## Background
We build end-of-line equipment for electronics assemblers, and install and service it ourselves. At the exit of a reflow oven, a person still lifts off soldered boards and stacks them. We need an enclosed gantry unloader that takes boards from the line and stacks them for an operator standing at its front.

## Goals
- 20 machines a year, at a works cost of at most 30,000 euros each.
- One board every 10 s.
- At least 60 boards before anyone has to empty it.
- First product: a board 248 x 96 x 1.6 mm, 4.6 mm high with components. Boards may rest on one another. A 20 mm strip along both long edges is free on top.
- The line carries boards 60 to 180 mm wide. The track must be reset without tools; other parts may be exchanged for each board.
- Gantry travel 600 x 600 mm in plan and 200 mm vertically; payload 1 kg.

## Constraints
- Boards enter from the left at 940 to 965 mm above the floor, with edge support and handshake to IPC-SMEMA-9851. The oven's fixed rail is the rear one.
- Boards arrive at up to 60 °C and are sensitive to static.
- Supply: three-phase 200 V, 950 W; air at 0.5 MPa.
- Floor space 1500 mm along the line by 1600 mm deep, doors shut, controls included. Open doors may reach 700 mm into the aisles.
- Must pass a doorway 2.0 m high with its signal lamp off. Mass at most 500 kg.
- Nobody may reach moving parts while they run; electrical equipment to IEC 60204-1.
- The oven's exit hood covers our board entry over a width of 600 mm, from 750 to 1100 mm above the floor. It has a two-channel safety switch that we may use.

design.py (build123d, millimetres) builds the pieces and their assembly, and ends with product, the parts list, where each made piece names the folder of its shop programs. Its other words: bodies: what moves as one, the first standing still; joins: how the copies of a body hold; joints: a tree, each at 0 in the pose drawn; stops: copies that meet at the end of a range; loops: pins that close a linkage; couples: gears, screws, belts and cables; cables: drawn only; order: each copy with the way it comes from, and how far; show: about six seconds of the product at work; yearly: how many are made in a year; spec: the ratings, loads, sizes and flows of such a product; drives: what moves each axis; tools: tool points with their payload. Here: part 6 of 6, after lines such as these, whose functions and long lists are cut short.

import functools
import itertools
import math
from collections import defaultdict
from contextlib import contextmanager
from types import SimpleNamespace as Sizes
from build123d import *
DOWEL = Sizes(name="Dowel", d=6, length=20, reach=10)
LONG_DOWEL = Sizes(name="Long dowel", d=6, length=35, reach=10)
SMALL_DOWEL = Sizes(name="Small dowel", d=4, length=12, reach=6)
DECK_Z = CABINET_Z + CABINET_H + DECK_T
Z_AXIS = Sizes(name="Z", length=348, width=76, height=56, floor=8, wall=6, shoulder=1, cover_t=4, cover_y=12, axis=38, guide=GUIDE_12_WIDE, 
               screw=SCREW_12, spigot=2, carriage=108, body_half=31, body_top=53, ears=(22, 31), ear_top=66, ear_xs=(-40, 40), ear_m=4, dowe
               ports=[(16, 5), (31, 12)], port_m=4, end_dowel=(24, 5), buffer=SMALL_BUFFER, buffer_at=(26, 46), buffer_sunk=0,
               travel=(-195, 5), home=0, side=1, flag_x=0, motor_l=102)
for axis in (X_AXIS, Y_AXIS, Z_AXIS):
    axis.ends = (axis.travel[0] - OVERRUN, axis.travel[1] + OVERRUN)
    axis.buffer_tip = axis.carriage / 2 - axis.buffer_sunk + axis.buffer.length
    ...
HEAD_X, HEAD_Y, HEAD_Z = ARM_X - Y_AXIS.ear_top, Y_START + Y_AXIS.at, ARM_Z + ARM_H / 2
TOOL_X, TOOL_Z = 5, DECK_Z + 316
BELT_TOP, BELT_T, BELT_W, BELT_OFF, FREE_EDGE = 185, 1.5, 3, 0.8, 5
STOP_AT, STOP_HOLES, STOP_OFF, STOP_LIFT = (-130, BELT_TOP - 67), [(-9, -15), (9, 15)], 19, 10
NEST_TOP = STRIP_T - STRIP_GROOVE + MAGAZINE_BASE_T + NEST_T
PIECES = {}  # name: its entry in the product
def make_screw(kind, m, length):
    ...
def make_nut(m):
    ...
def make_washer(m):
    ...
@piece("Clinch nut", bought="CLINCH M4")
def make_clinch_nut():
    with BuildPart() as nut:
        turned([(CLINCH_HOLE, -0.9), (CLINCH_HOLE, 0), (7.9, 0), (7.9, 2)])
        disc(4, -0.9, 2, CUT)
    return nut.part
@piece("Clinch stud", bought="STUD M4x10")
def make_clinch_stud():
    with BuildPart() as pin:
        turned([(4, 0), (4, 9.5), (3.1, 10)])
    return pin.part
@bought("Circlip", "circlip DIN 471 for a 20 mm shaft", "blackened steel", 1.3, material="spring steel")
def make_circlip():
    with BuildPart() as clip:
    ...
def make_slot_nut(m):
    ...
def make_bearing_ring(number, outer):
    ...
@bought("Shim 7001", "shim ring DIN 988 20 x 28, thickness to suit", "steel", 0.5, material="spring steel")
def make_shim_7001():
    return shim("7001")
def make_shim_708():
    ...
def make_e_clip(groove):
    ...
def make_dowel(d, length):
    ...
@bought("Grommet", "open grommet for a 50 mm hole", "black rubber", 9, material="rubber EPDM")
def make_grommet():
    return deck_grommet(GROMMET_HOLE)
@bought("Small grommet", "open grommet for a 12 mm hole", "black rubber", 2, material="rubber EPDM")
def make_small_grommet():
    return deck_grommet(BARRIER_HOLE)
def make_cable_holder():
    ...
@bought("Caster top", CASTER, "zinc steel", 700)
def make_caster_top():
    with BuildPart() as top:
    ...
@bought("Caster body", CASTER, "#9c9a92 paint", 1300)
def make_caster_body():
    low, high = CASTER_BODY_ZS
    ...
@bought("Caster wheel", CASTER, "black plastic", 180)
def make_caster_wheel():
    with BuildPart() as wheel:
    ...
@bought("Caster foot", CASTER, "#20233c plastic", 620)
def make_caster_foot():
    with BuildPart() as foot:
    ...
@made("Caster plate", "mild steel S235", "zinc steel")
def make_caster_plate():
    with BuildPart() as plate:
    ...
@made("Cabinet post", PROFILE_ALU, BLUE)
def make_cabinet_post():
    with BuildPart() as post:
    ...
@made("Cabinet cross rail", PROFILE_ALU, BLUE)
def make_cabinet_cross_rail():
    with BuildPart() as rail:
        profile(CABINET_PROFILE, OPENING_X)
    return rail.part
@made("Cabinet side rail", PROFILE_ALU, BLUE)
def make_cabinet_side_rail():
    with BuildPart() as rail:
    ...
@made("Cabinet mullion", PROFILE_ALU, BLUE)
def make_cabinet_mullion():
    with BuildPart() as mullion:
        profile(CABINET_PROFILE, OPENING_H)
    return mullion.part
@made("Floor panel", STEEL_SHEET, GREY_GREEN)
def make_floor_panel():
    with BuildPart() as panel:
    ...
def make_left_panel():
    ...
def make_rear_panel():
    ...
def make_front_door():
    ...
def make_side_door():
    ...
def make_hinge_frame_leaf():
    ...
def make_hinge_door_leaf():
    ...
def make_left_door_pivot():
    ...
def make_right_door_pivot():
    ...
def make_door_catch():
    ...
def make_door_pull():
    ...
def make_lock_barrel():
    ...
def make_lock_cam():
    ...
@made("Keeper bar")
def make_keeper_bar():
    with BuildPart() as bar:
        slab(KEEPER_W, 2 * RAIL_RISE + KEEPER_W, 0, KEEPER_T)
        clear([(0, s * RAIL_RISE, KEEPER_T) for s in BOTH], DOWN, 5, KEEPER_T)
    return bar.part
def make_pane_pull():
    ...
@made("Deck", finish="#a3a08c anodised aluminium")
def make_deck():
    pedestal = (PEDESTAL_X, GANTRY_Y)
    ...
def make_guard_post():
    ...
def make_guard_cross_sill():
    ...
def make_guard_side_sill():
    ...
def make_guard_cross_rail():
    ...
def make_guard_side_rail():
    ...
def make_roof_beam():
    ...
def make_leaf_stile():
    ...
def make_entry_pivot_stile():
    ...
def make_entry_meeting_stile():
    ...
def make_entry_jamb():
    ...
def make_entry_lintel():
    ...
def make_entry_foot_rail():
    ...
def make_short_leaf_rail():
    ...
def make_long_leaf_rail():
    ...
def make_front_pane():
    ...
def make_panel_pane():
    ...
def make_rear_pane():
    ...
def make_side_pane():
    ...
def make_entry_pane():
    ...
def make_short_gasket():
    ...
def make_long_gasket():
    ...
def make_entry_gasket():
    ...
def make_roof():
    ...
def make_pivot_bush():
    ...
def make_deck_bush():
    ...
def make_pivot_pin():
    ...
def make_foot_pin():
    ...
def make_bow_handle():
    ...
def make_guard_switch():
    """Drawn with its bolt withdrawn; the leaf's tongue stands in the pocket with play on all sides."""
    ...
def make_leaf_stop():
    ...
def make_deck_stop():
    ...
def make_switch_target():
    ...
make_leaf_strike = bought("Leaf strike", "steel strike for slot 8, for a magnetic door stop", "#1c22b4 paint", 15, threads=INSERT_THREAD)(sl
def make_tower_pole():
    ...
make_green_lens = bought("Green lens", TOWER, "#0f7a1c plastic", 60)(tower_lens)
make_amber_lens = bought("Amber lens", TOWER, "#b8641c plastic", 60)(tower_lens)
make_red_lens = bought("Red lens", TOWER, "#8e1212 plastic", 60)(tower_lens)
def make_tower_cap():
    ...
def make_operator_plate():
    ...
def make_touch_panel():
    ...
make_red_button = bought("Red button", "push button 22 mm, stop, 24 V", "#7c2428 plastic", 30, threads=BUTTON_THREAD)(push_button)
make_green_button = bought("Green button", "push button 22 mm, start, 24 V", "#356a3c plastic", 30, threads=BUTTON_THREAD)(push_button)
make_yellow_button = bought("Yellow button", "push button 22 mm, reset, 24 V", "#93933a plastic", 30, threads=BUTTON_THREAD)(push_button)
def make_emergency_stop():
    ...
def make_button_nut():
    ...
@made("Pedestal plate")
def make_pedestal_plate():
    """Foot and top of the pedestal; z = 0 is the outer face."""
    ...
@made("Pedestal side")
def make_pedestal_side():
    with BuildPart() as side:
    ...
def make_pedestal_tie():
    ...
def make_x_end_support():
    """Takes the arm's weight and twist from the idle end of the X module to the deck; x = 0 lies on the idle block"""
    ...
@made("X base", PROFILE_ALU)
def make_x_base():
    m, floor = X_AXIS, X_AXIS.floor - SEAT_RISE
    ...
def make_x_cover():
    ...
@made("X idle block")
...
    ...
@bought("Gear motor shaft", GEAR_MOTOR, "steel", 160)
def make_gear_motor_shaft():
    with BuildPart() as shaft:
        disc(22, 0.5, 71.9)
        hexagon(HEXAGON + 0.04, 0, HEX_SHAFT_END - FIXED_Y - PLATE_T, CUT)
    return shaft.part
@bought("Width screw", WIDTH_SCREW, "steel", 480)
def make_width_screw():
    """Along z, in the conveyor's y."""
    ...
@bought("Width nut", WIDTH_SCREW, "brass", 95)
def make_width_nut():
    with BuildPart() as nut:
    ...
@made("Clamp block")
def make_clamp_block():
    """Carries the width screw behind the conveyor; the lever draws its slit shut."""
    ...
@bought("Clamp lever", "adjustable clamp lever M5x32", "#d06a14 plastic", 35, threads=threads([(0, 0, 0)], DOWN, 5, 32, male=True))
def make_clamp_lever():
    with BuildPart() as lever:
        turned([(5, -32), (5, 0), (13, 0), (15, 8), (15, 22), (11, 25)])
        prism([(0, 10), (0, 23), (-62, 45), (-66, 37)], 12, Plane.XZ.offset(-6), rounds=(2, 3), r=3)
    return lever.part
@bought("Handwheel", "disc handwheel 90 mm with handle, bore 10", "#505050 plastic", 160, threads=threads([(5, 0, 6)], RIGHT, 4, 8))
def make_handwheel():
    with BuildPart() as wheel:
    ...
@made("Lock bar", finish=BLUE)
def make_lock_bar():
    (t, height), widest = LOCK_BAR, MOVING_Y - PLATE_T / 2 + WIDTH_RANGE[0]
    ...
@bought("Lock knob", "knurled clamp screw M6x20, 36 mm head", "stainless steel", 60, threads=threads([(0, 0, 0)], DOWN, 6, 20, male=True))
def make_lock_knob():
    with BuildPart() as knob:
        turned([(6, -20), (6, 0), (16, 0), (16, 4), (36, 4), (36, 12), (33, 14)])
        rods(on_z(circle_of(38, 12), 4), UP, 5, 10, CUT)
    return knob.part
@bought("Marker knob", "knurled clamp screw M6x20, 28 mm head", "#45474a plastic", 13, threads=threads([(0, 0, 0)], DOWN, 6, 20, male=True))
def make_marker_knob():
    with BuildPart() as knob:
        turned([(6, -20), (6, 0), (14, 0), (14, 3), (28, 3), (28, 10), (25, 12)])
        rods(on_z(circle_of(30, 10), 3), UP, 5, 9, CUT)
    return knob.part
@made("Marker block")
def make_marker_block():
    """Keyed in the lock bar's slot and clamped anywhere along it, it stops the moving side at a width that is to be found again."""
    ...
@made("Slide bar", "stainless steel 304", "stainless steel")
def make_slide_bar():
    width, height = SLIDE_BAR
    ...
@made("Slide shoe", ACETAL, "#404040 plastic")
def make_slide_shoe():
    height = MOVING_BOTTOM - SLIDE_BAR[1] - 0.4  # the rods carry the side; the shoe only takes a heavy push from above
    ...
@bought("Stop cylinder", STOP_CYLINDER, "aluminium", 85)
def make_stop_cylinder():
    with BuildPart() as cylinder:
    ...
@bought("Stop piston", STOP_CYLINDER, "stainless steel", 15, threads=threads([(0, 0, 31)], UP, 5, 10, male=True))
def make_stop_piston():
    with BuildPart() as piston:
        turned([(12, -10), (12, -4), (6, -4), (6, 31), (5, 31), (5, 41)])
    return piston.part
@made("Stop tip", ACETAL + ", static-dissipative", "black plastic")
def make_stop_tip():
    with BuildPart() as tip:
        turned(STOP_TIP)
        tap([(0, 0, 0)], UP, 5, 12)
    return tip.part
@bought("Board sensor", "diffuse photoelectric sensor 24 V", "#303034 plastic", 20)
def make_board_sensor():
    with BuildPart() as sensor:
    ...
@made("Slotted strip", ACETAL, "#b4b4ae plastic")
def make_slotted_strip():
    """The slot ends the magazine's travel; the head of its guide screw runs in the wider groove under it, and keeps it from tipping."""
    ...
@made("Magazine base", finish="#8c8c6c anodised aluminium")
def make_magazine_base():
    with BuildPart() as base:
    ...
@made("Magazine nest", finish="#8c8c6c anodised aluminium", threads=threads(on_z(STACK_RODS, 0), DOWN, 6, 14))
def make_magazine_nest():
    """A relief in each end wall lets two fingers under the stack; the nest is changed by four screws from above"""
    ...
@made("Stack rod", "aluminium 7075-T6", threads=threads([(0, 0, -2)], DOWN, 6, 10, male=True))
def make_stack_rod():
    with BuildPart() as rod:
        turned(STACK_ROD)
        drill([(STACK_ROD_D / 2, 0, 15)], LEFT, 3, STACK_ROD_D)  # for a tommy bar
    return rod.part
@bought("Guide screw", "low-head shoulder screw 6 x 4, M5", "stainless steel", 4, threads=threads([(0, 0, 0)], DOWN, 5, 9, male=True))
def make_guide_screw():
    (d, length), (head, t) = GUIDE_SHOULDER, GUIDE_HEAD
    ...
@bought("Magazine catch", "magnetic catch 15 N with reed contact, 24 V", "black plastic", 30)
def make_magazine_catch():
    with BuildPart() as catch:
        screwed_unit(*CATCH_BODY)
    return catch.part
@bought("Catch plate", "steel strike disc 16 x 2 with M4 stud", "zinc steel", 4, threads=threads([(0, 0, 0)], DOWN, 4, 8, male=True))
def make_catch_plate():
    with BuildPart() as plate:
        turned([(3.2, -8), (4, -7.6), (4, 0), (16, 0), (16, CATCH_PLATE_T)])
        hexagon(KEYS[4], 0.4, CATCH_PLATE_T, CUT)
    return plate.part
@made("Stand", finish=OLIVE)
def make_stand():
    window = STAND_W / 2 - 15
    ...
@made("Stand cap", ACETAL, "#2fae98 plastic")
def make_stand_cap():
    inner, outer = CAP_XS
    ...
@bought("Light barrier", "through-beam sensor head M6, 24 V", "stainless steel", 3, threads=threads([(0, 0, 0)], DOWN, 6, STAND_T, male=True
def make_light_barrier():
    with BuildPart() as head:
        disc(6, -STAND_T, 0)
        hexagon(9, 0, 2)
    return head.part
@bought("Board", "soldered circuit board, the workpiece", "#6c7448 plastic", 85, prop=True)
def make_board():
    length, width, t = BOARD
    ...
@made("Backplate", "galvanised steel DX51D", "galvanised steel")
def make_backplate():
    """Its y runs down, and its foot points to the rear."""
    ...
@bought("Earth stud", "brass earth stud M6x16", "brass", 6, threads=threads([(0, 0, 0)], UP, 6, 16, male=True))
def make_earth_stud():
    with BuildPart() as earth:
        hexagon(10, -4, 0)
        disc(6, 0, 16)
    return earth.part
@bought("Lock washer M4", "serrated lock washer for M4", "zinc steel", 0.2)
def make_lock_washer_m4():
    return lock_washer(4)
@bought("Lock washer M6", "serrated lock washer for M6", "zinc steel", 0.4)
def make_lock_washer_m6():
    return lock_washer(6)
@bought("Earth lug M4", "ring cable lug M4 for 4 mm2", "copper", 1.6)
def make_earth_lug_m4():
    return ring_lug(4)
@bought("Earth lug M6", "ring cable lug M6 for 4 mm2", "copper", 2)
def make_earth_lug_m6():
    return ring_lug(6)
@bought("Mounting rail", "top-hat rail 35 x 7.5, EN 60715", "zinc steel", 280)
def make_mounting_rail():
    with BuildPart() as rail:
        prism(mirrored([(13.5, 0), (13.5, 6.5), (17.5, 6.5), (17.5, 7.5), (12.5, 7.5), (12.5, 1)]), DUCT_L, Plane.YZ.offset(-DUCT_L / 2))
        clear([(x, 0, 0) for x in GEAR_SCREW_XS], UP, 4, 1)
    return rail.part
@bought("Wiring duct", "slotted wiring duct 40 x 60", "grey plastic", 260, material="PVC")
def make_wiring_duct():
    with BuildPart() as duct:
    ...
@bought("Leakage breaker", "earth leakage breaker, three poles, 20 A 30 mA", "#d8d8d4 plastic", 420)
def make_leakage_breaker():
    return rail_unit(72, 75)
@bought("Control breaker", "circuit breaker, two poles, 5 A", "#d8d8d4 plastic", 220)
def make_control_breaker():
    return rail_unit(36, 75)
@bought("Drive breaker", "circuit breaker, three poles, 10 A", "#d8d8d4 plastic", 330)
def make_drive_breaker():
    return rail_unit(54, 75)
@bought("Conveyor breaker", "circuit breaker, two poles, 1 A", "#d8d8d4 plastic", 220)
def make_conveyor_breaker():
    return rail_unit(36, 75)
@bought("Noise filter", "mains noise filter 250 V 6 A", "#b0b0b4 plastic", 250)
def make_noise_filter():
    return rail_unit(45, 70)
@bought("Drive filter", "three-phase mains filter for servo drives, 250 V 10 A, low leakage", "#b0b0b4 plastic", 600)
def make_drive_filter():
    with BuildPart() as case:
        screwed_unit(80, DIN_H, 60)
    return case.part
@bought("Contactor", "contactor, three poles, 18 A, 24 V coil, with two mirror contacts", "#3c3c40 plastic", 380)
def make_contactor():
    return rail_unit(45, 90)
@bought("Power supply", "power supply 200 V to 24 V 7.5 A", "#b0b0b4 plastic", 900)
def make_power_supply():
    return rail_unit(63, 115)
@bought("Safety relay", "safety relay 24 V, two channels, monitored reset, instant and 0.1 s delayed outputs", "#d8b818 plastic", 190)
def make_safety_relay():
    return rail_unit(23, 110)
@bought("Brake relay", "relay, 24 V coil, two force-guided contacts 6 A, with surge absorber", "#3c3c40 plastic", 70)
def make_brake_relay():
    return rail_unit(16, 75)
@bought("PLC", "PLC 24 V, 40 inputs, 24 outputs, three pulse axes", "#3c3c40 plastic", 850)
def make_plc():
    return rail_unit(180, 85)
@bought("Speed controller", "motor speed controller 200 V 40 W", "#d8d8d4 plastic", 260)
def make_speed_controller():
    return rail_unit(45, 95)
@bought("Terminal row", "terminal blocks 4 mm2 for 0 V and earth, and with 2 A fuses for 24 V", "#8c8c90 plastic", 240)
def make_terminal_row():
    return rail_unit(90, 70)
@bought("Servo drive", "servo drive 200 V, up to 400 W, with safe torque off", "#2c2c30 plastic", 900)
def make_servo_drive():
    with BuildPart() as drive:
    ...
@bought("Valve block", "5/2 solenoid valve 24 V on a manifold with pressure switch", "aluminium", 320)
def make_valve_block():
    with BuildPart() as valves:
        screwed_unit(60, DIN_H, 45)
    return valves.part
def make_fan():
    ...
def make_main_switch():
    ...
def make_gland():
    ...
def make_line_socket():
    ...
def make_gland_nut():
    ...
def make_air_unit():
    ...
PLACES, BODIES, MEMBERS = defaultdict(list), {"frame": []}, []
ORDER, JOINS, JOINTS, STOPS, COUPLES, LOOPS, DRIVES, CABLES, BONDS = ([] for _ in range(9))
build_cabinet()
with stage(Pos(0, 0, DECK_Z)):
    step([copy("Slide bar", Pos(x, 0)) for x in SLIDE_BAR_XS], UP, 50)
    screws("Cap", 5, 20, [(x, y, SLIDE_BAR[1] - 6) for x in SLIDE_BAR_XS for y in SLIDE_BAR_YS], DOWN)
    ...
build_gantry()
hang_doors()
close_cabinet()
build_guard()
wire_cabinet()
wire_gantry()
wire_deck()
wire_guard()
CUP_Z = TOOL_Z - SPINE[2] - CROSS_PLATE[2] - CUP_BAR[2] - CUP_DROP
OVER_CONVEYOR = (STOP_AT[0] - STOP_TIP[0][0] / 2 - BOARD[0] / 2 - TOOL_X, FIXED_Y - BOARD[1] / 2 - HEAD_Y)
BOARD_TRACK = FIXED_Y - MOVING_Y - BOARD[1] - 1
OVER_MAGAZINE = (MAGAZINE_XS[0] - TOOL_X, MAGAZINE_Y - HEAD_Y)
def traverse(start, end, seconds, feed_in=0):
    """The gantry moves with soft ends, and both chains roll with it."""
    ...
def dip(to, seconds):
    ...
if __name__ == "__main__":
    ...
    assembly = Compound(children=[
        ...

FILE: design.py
        *[at * make_motor_pulley() for at in PLACES["Motor pulley"]],  # Motor pulley
        *[at * make_screw_pulley() for at in PLACES["Screw pulley"]],  # Screw pulley
        *[at * make_x_belt() for at in PLACES["X belt"]],  # X belt
        *[at * make_x_belt_cover() for at in PLACES["X belt cover"]],  # X belt cover
        *[at * make_x_cover() for at in PLACES["X cover"]],  # X cover
        *[at * make_axis_sensor() for at in PLACES["Axis sensor"]],  # Axis sensor
        *[at * make_lead_clip() for at in PLACES["Lead clip"]],  # Lead clip
        *[at * make_pedestal_tie() for at in PLACES["Pedestal tie"]],  # Pedestal tie
        *[at * make_x_end_support() for at in PLACES["X end support"]],  # X end support
        *[at * make_x_chain_tray() for at in PLACES["X chain tray"]],  # X chain tray
        *[at * make_arm_plate() for at in PLACES["Arm plate"]],  # Arm plate
        *[at * make_gusset() for at in PLACES["Gusset"]],  # Gusset
        *[at * make_saddle() for at in PLACES["Saddle"]],  # Saddle
        *[at * make_x_flag() for at in PLACES["X flag"]],  # X flag
        *[at * make_y_base() for at in PLACES["Y base"]],  # Y base
        *[at * make_y_rail() for at in PLACES["Y rail"]],  # Y rail
        *[at * make_y_carriage() for at in PLACES["Y carriage"]],  # Y carriage
        *[at * make_y_guide_block() for at in PLACES["Y guide block"]],  # Y guide block
        *[at * make_y_ball_screw() for at in PLACES["Y ball screw"]],  # Y ball screw
        *[at * make_y_ball_nut() for at in PLACES["Y ball nut"]],  # Y ball nut
        *[at * make_y_idle_block() for at in PLACES["Y idle block"]],  # Y idle block
        *[at * make_y_drive_block() for at in PLACES["Y drive block"]],  # Y drive block
        *[at * make_y_stop_rod() for at in PLACES["Y stop rod"]],  # Y stop rod
        *[at * make_y_motor_plate() for at in PLACES["Y motor plate"]],  # Y motor plate
        *[at * make_y_motor() for at in PLACES["Y motor"]],  # Y motor
        *[at * make_y_rotor() for at in PLACES["Y rotor"]],  # Y rotor
        *[at * make_y_belt() for at in PLACES["Y belt"]],  # Y belt
        *[at * make_y_belt_cover() for at in PLACES["Y belt cover"]],  # Y belt cover
        *[at * make_y_cover() for at in PLACES["Y cover"]],  # Y cover
        *[at * make_sensor_box() for at in PLACES["Sensor box"]],  # Sensor box
        *[at * make_y_chain_tray() for at in PLACES["Y chain tray"]],  # Y chain tray
        *[at * make_z_base() for at in PLACES["Z base"]],  # Z base
        *[at * make_z_rail() for at in PLACES["Z rail"]],  # Z rail
        *[at * make_z_carriage() for at in PLACES["Z carriage"]],  # Z carriage
        *[at * make_small_buffer() for at in PLACES["Small buffer"]],  # Small buffer
        *[at * make_z_guide_block() for at in PLACES["Z guide block"]],  # Z guide block
        *[at * make_z_ball_screw() for at in PLACES["Z ball screw"]],  # Z ball screw

        *[at * make_z_ball_nut() for at in PLACES["Z ball nut"]],  # Z ball nut
        *[at * make_z_idle_block() for at in PLACES["Z idle block"]],  # Z idle block
        *[at * make_z_drive_block() for at in PLACES["Z drive block"]],  # Z drive block
        *[at * make_shim_708() for at in PLACES["Shim 708"]],  # Shim 708
        *[at * make_locknut_m8() for at in PLACES["Locknut M8"]],  # Locknut M8
        *[at * make_coupling() for at in PLACES["Coupling"]],  # Coupling
        *[at * make_z_motor_bracket() for at in PLACES["Z motor bracket"]],  # Z motor bracket
        *[at * make_z_motor() for at in PLACES["Z motor"]],  # Z motor
        *[at * make_z_rotor() for at in PLACES["Z rotor"]],  # Z rotor
        *[at * make_z_cover() for at in PLACES["Z cover"]],  # Z cover
        *[at * make_head_plate() for at in PLACES["Head plate"]],  # Head plate
        *[at * make_ejector() for at in PLACES["Ejector"]],  # Ejector
        *[at * make_y_flag() for at in PLACES["Y flag"]],  # Y flag
        *[at * make_hose_clamp() for at in PLACES["Hose clamp"]],  # Hose clamp
        *[at * make_chain_bracket() for at in PLACES["Chain bracket"]],  # Chain bracket
        *[at * make_ram() for at in PLACES["Ram"]],  # Ram
        *[at * make_vacuum_manifold() for at in PLACES["Vacuum manifold"]],  # Vacuum manifold
        *[at * make_tool_spine() for at in PLACES["Tool spine"]],  # Tool spine
        *[at * make_tool_cross_plate() for at in PLACES["Tool cross plate"]],  # Tool cross plate
        *[at * make_cup_bar() for at in PLACES["Cup bar"]],  # Cup bar
        *[at * make_suction_cup() for at in PLACES["Suction cup"]],  # Suction cup
        *[at * make_z_flag() for at in PLACES["Z flag"]],  # Z flag
        *[at * make_chain_end() for at in PLACES["Chain end"]],  # Chain end
        *[at * make_cable_clamp() for at in PLACES["Cable clamp"]],  # Cable clamp
        *[at * make_inner_link() for at in PLACES["Inner link"]],  # Inner link
        *[at * make_outer_link() for at in PLACES["Outer link"]],  # Outer link
        *[at * make_door_catch() for at in PLACES["Door catch"]],  # Door catch
        *[at * make_front_door() for at in PLACES["Front door"]],  # Front door
        *[at * make_door_pull() for at in PLACES["Door pull"]],  # Door pull
        *[at * make_lock_barrel() for at in PLACES["Lock barrel"]],  # Lock barrel
        *[at * make_left_door_pivot() for at in PLACES["Left door pivot"]],  # Left door pivot
        *[at * make_right_door_pivot() for at in PLACES["Right door pivot"]],  # Right door pivot
        *[at * make_lock_cam() for at in PLACES["Lock cam"]],  # Lock cam
        *[at * make_side_door() for at in PLACES["Side door"]],  # Side door
        *[at * make_hinge_door_leaf() for at in PLACES["Hinge door leaf"]],  # Hinge door leaf
        *[at * make_hinge_frame_leaf() for at in PLACES["Hinge frame leaf"]],  # Hinge frame leaf
        *[at * make_left_panel() for at in PLACES["Left panel"]],  # Left panel
        *[at * make_rear_panel() for at in PLACES["Rear panel"]],  # Rear panel
        *[at * make_fan() for at in PLACES["Fan"]],  # Fan
        *[at * make_main_switch() for at in PLACES["Main switch"]],  # Main switch
        *[at * make_gland() for at in PLACES["Gland"]],  # Gland
        *[at * make_line_socket() for at in PLACES["Line socket"]],  # Line socket
        *[at * make_gland_nut() for at in PLACES["Gland nut"]],  # Gland nut
        *[at * make_air_unit() for at in PLACES["Air unit"]],  # Air unit
        *[at * make_guard_cross_sill() for at in PLACES["Guard cross sill"]],  # Guard cross sill
        *[at * make_pivot_bush() for at in PLACES["Pivot bush"]],  # Pivot bush
        *[at * make_guard_side_sill() for at in PLACES["Guard side sill"]],  # Guard side sill
        *[at * make_deck_bush() for at in PLACES["Deck bush"]],  # Deck bush
        *[at * make_guard_post() for at in PLACES["Guard post"]],  # Guard post
        *[at * make_guard_side_rail() for at in PLACES["Guard side rail"]],  # Guard side rail
        *[at * make_roof_beam() for at in PLACES["Roof beam"]],  # Roof beam
        *[at * make_guard_cross_rail() for at in PLACES["Guard cross rail"]],  # Guard cross rail
        *[at * make_leaf_stile() for at in PLACES["Leaf stile"]],  # Leaf stile
        *[at * make_short_leaf_rail() for at in PLACES["Short leaf rail"]],  # Short leaf rail
        *[at * make_front_pane() for at in PLACES["Front pane"]],  # Front pane
        *[at * make_short_gasket() for at in PLACES["Short gasket"]],  # Short gasket
        *[at * make_leaf_strike() for at in PLACES["Leaf strike"]],  # Leaf strike
        *[at * make_switch_target() for at in PLACES["Switch target"]],  # Switch target
        *[at * make_foot_pin() for at in PLACES["Foot pin"]],  # Foot pin
        *[at * make_bow_handle() for at in PLACES["Bow handle"]],  # Bow handle
        *[at * make_pivot_pin() for at in PLACES["Pivot pin"]],  # Pivot pin
        *[at * make_leaf_stop() for at in PLACES["Leaf stop"]],  # Leaf stop
        *[at * make_guard_switch() for at in PLACES["Guard switch"]],  # Guard switch
        *[at * make_panel_pane() for at in PLACES["Panel pane"]],  # Panel pane
        *[at * make_operator_plate() for at in PLACES["Operator plate"]],  # Operator plate
        *[at * make_touch_panel() for at in PLACES["Touch panel"]],  # Touch panel
        *[at * make_emergency_stop() for at in PLACES["Emergency stop"]],  # Emergency stop
        *[at * make_red_button() for at in PLACES["Red button"]],  # Red button
        *[at * make_green_button() for at in PLACES["Green button"]],  # Green button
        *[at * make_yellow_button() for at in PLACES["Yellow button"]],  # Yellow button
        *[at * make_button_nut() for at in PLACES["Button nut"]],  # Button nut
        *[at * make_cable_holder() for at in PLACES["Cable holder"]],  # Cable holder
        *[at * make_long_leaf_rail() for at in PLACES["Long leaf rail"]],  # Long leaf rail
        *[at * make_side_pane() for at in PLACES["Side pane"]],  # Side pane
        *[at * make_long_gasket() for at in PLACES["Long gasket"]],  # Long gasket
        *[at * make_rear_pane() for at in PLACES["Rear pane"]],  # Rear pane
        *[at * make_pane_pull() for at in PLACES["Pane pull"]],  # Pane pull
        *[at * make_entry_pivot_stile() for at in PLACES["Entry pivot stile"]],  # Entry pivot stile
        *[at * make_entry_meeting_stile() for at in PLACES["Entry meeting stile"]],  # Entry meeting stile
        *[at * make_entry_jamb() for at in PLACES["Entry jamb"]],  # Entry jamb
        *[at * make_entry_lintel() for at in PLACES["Entry lintel"]],  # Entry lintel
        *[at * make_entry_foot_rail() for at in PLACES["Entry foot rail"]],  # Entry foot rail
        *[at * make_entry_pane() for at in PLACES["Entry pane"]],  # Entry pane
        *[at * make_entry_gasket() for at in PLACES["Entry gasket"]],  # Entry gasket
        *[at * make_deck_stop() for at in PLACES["Deck stop"]],  # Deck stop
        *[at * make_roof() for at in PLACES["Roof"]],  # Roof
        *[at * make_tower_pole() for at in PLACES["Tower pole"]],  # Tower pole
        *[at * make_green_lens() for at in PLACES["Green lens"]],  # Green lens
        *[at * make_amber_lens() for at in PLACES["Amber lens"]],  # Amber lens
        *[at * make_red_lens() for at in PLACES["Red lens"]],  # Red lens
        *[at * make_tower_cap() for at in PLACES["Tower cap"]],  # Tower cap
        *[at * make_bearing_ring("6000", outer=False) for at in PLACES["Bearing 6000 inner ring"]],  # Bearing 6000 inner ring
        *[at * make_bearing_ring("6000", outer=True) for at in PLACES["Bearing 6000 outer ring"]],  # Bearing 6000 outer ring
        *[at * make_bearing_ring("625", outer=False) for at in PLACES["Bearing 625 inner ring"]],  # Bearing 625 inner ring
        *[at * make_bearing_ring("625", outer=True) for at in PLACES["Bearing 625 outer ring"]],  # Bearing 625 outer ring
        *[at * make_bearing_ring("626", outer=False) for at in PLACES["Bearing 626 inner ring"]],  # Bearing 626 inner ring
        *[at * make_bearing_ring("626", outer=True) for at in PLACES["Bearing 626 outer ring"]],  # Bearing 626 outer ring
        *[at * make_bearing_ring("6804", outer=False) for at in PLACES["Bearing 6804 inner ring"]],  # Bearing 6804 inner ring
        *[at * make_bearing_ring("6804", outer=True) for at in PLACES["Bearing 6804 outer ring"]],  # Bearing 6804 outer ring
        *[at * make_bearing_ring("7001", outer=False) for at in PLACES["Bearing 7001 inner ring"]],  # Bearing 7001 inner ring
        *[at * make_bearing_ring("7001", outer=True) for at in PLACES["Bearing 7001 outer ring"]],  # Bearing 7001 outer ring
        *[at * make_bearing_ring("708", outer=False) for at in PLACES["Bearing 708 inner ring"]],  # Bearing 708 inner ring
        *[at * make_bearing_ring("708", outer=True) for at in PLACES["Bearing 708 outer ring"]],  # Bearing 708 outer ring
        *[at * make_dowel(DOWEL.d, DOWEL.length) for at in PLACES["Dowel"]],  # Dowel
        *[at * make_dowel(LONG_DOWEL.d, LONG_DOWEL.length) for at in PLACES["Long dowel"]],  # Long dowel
        *[at * make_dowel(SMALL_DOWEL.d, SMALL_DOWEL.length) for at in PLACES["Small dowel"]],  # Small dowel
        *[at * make_e_clip(5) for at in PLACES["E-clip 5"]],  # E-clip 5
        *[at * make_e_clip(8) for at in PLACES["E-clip 8"]],  # E-clip 8
        *[at * make_nut(4) for at in PLACES["Nyloc nut M4"]],  # Nyloc nut M4
        *[at * make_nut(5) for at in PLACES["Nyloc nut M5"]],  # Nyloc nut M5
        *[at * make_nut(6) for at in PLACES["Nyloc nut M6"]],  # Nyloc nut M6
        *[at * make_screw("Button", 3, 10) for at in PLACES["Button screw M3x10"]],  # Button screw M3x10
        *[at * make_screw("Button", 3, 6) for at in PLACES["Button screw M3x6"]],  # Button screw M3x6
        *[at * make_screw("Button", 4, 10) for at in PLACES["Button screw M4x10"]],  # Button screw M4x10
        *[at * make_screw("Button", 4, 16) for at in PLACES["Button screw M4x16"]],  # Button screw M4x16
        *[at * make_screw("Button", 4, 30) for at in PLACES["Button screw M4x30"]],  # Button screw M4x30
        *[at * make_screw("Button", 4, 35) for at in PLACES["Button screw M4x35"]],  # Button screw M4x35
        *[at * make_screw("Button", 4, 6) for at in PLACES["Button screw M4x6"]],  # Button screw M4x6
        *[at * make_screw("Button", 5, 10) for at in PLACES["Button screw M5x10"]],  # Button screw M5x10
        *[at * make_screw("Button", 5, 12) for at in PLACES["Button screw M5x12"]],  # Button screw M5x12
        *[at * make_screw("Button", 5, 16) for at in PLACES["Button screw M5x16"]],  # Button screw M5x16
        *[at * make_screw("Button", 5, 20) for at in PLACES["Button screw M5x20"]],  # Button screw M5x20
        *[at * make_screw("Button", 5, 25) for at in PLACES["Button screw M5x25"]],  # Button screw M5x25
        *[at * make_screw("Button", 5, 30) for at in PLACES["Button screw M5x30"]],  # Button screw M5x30
        *[at * make_screw("Button", 6, 12) for at in PLACES["Button screw M6x12"]],  # Button screw M6x12
        *[at * make_screw("Button", 6, 16) for at in PLACES["Button screw M6x16"]],  # Button screw M6x16
        *[at * make_screw("Button", 6, 20) for at in PLACES["Button screw M6x20"]],  # Button screw M6x20
        *[at * make_screw("Button", 8, 20) for at in PLACES["Button screw M8x20"]],  # Button screw M8x20
        *[at * make_screw("Button", 8, 25) for at in PLACES["Button screw M8x25"]],  # Button screw M8x25
        *[at * make_screw("Cap", 3, 16) for at in PLACES["Cap screw M3x16"]],  # Cap screw M3x16
        *[at * make_screw("Cap", 3, 30) for at in PLACES["Cap screw M3x30"]],  # Cap screw M3x30
        *[at * make_screw("Cap", 4, 10) for at in PLACES["Cap screw M4x10"]],  # Cap screw M4x10
        *[at * make_screw("Cap", 4, 12) for at in PLACES["Cap screw M4x12"]],  # Cap screw M4x12
        *[at * make_screw("Cap", 4, 16) for at in PLACES["Cap screw M4x16"]],  # Cap screw M4x16
        *[at * make_screw("Cap", 4, 20) for at in PLACES["Cap screw M4x20"]],  # Cap screw M4x20
        *[at * make_screw("Cap", 4, 25) for at in PLACES["Cap screw M4x25"]],  # Cap screw M4x25
        *[at * make_screw("Cap", 4, 40) for at in PLACES["Cap screw M4x40"]],  # Cap screw M4x40
        *[at * make_screw("Cap", 5, 12) for at in PLACES["Cap screw M5x12"]],  # Cap screw M5x12
        *[at * make_screw("Cap", 5, 16) for at in PLACES["Cap screw M5x16"]],  # Cap screw M5x16
        *[at * make_screw("Cap", 5, 20) for at in PLACES["Cap screw M5x20"]],  # Cap screw M5x20
        *[at * make_screw("Cap", 5, 25) for at in PLACES["Cap screw M5x25"]],  # Cap screw M5x25
        *[at * make_screw("Cap", 5, 30) for at in PLACES["Cap screw M5x30"]],  # Cap screw M5x30
        *[at * make_screw("Cap", 5, 40) for at in PLACES["Cap screw M5x40"]],  # Cap screw M5x40
        *[at * make_screw("Cap", 6, 20) for at in PLACES["Cap screw M6x20"]],  # Cap screw M6x20
        *[at * make_screw("Cap", 6, 25) for at in PLACES["Cap screw M6x25"]],  # Cap screw M6x25
        *[at * make_screw("Cap", 8, 16) for at in PLACES["Cap screw M8x16"]],  # Cap screw M8x16
        *[at * make_screw("Cap", 8, 20) for at in PLACES["Cap screw M8x20"]],  # Cap screw M8x20
        *[at * make_screw("Cap", 8, 25) for at in PLACES["Cap screw M8x25"]],  # Cap screw M8x25
        *[at * make_screw("Cap", 8, 40) for at in PLACES["Cap screw M8x40"]],  # Cap screw M8x40
        *[at * make_screw("Set", 3, 5) for at in PLACES["Set screw M3x5"]],  # Set screw M3x5
        *[at * make_screw("Set", 4, 10) for at in PLACES["Set screw M4x10"]],  # Set screw M4x10
        *[at * make_screw("Set", 4, 8) for at in PLACES["Set screw M4x8"]],  # Set screw M4x8
        *[at * make_screw("Sunk", 5, 14) for at in PLACES["Sunk screw M5x14"]],  # Sunk screw M5x14
        *[at * make_screw("Sunk", 5, 16) for at in PLACES["Sunk screw M5x16"]],  # Sunk screw M5x16
        *[at * make_slot_nut(5) for at in PLACES["Slot nut M5"]],  # Slot nut M5
        *[at * make_slot_nut(6) for at in PLACES["Slot nut M6"]],  # Slot nut M6
        *[at * make_slot_nut(8) for at in PLACES["Slot nut M8"]],  # Slot nut M8
        *[at * make_washer(4) for at in PLACES["Washer M4"]],  # Washer M4
        *[at * make_washer(5) for at in PLACES["Washer M5"]],  # Washer M5
        *[at * make_washer(6) for at in PLACES["Washer M6"]],  # Washer M6
    ])

product = {
    "name": "Enclosed gantry unloader for a reflow line",
    "yearly": 20,
    "pieces": PIECES,
    "bodies": BODIES,
    "joins": JOINS,
    # The ranges of x, y and z run from buffer to buffer; the controller uses 600, 600 and 200 of them.
    # Magnets in the catches and leaf stops hold doors and leaves shut, and the magazines home.
    "joints": JOINTS,
    "stops": STOPS,
    "loops": LOOPS,
    "couples": COUPLES,
    "drives": DRIVES,
    "tools": [{"on": "Tool cross plate-1", "at": [TOOL_X, HEAD_Y, CUP_Z], "payload_kg": 1}],

    # 3 x 200 V, 20 A: gland, main switch, leakage breaker. 10 A: drive breaker, drive filter, contactor, the three servo drives (motor peaks 7.8, 4.7 and 2.7 A).
    # The drives' control supply comes from the drive filter, ahead of the contactor, so that the encoders keep their count through a stop.
    # 200 V, 1 A: from the contactor through the conveyor breaker to the speed controller (0.5 A). 200 V, 5 A: control breaker, noise filter, power supply.
    # Earth: from the main switch's through terminal to the backplate's stud and the terminal row, and from there to frame, deck, floor, both panels and the four doors.
    # 24 V, 7.5 A (3 A drawn), in branches fused at 2 A in the terminal row: PLC, safety relay, the drives' inputs, touch panel, tower light, fan, valves, sensors and the brake relay.
    # A branch of its own feeds the release solenoids of the eight leaf locks: 1.3 A, only while the motors are off.
    # X motor and encoder: drive 1, two cables through the gantry grommet. Y: drive 2, through the X chain. Z: drive 3, through both chains.
    # Z brake (0.3 A): brake relay, by its own cable through both chains. The relay's coil lies in series with an instant output of the safety relay and the brake output of drive 3.
    # Limit sensors: the overtravel inputs of their own drive. Home sensors: PLC. Those of X run straight there; those of Y by the box on the arm, and those of Z,
    # with the ejector's valves and vacuum switch, by the box on the head. Both boxes' cables end on the terminal row, which passes them on to drives and PLC.
    # Gear motor: speed controller. Board sensors, light barriers, magazine catches, start and stop buttons, touch panel, tower light and line handshake: PLC.
    # Safety relay, two channels: emergency stop, the eight guard switches and, through the line socket, the switch of the oven's exit hood, which covers the entry
    # opening; away from the oven, or with its hood open, nothing moves. The yellow button resets it, in series with the contactor's mirror contact.
    # At a stop its instant outputs brake the drives and close the Z brake; 0.1 s later it opens both safe-torque-off inputs of each drive and drops the contactor. The vacuum stays on.
    # Springs lock the leaves. To open them, the PLC stops the axes, waits for standstill from all three drives and drops the contactor, whose coil lies in series with a PLC output.
    # The locks' release line runs from the PLC through the contactor's second mirror contact, and on in the guard switches' cable. An unlocked leaf opens the safety relay's circuit.
    # Air, 0.5 MPa: shut-off valve, filter regulator, valve block, then the board stop and, through both chains, the ejector, which draws on the eight cups.
    "cables": CABLES,
    # Screws of gantry and conveyor that have no locking nut go in with medium thread lock.
    "order": ORDER,
    "show": [{"move": {"width": BOARD_TRACK, "board stop": STOP_LIFT, "z": Z_AXIS.travel[1]}, "seconds": 0.8},
             *traverse((0, 0), OVER_CONVEYOR, 1.6, feed_in=430), *dip(DECK_Z + BELT_TOP, 0.3),
             *traverse(OVER_CONVEYOR, OVER_MAGAZINE, 1.4), *dip(DECK_Z + NEST_TOP, 0.7),
             *traverse(OVER_MAGAZINE, (0, 0), 1.2), {"move": {"board stop": 0, "z": 0}, "seconds": 0.2}],
    "spec": {"grams": 360000, "volts": 200, "watts": 950},
}
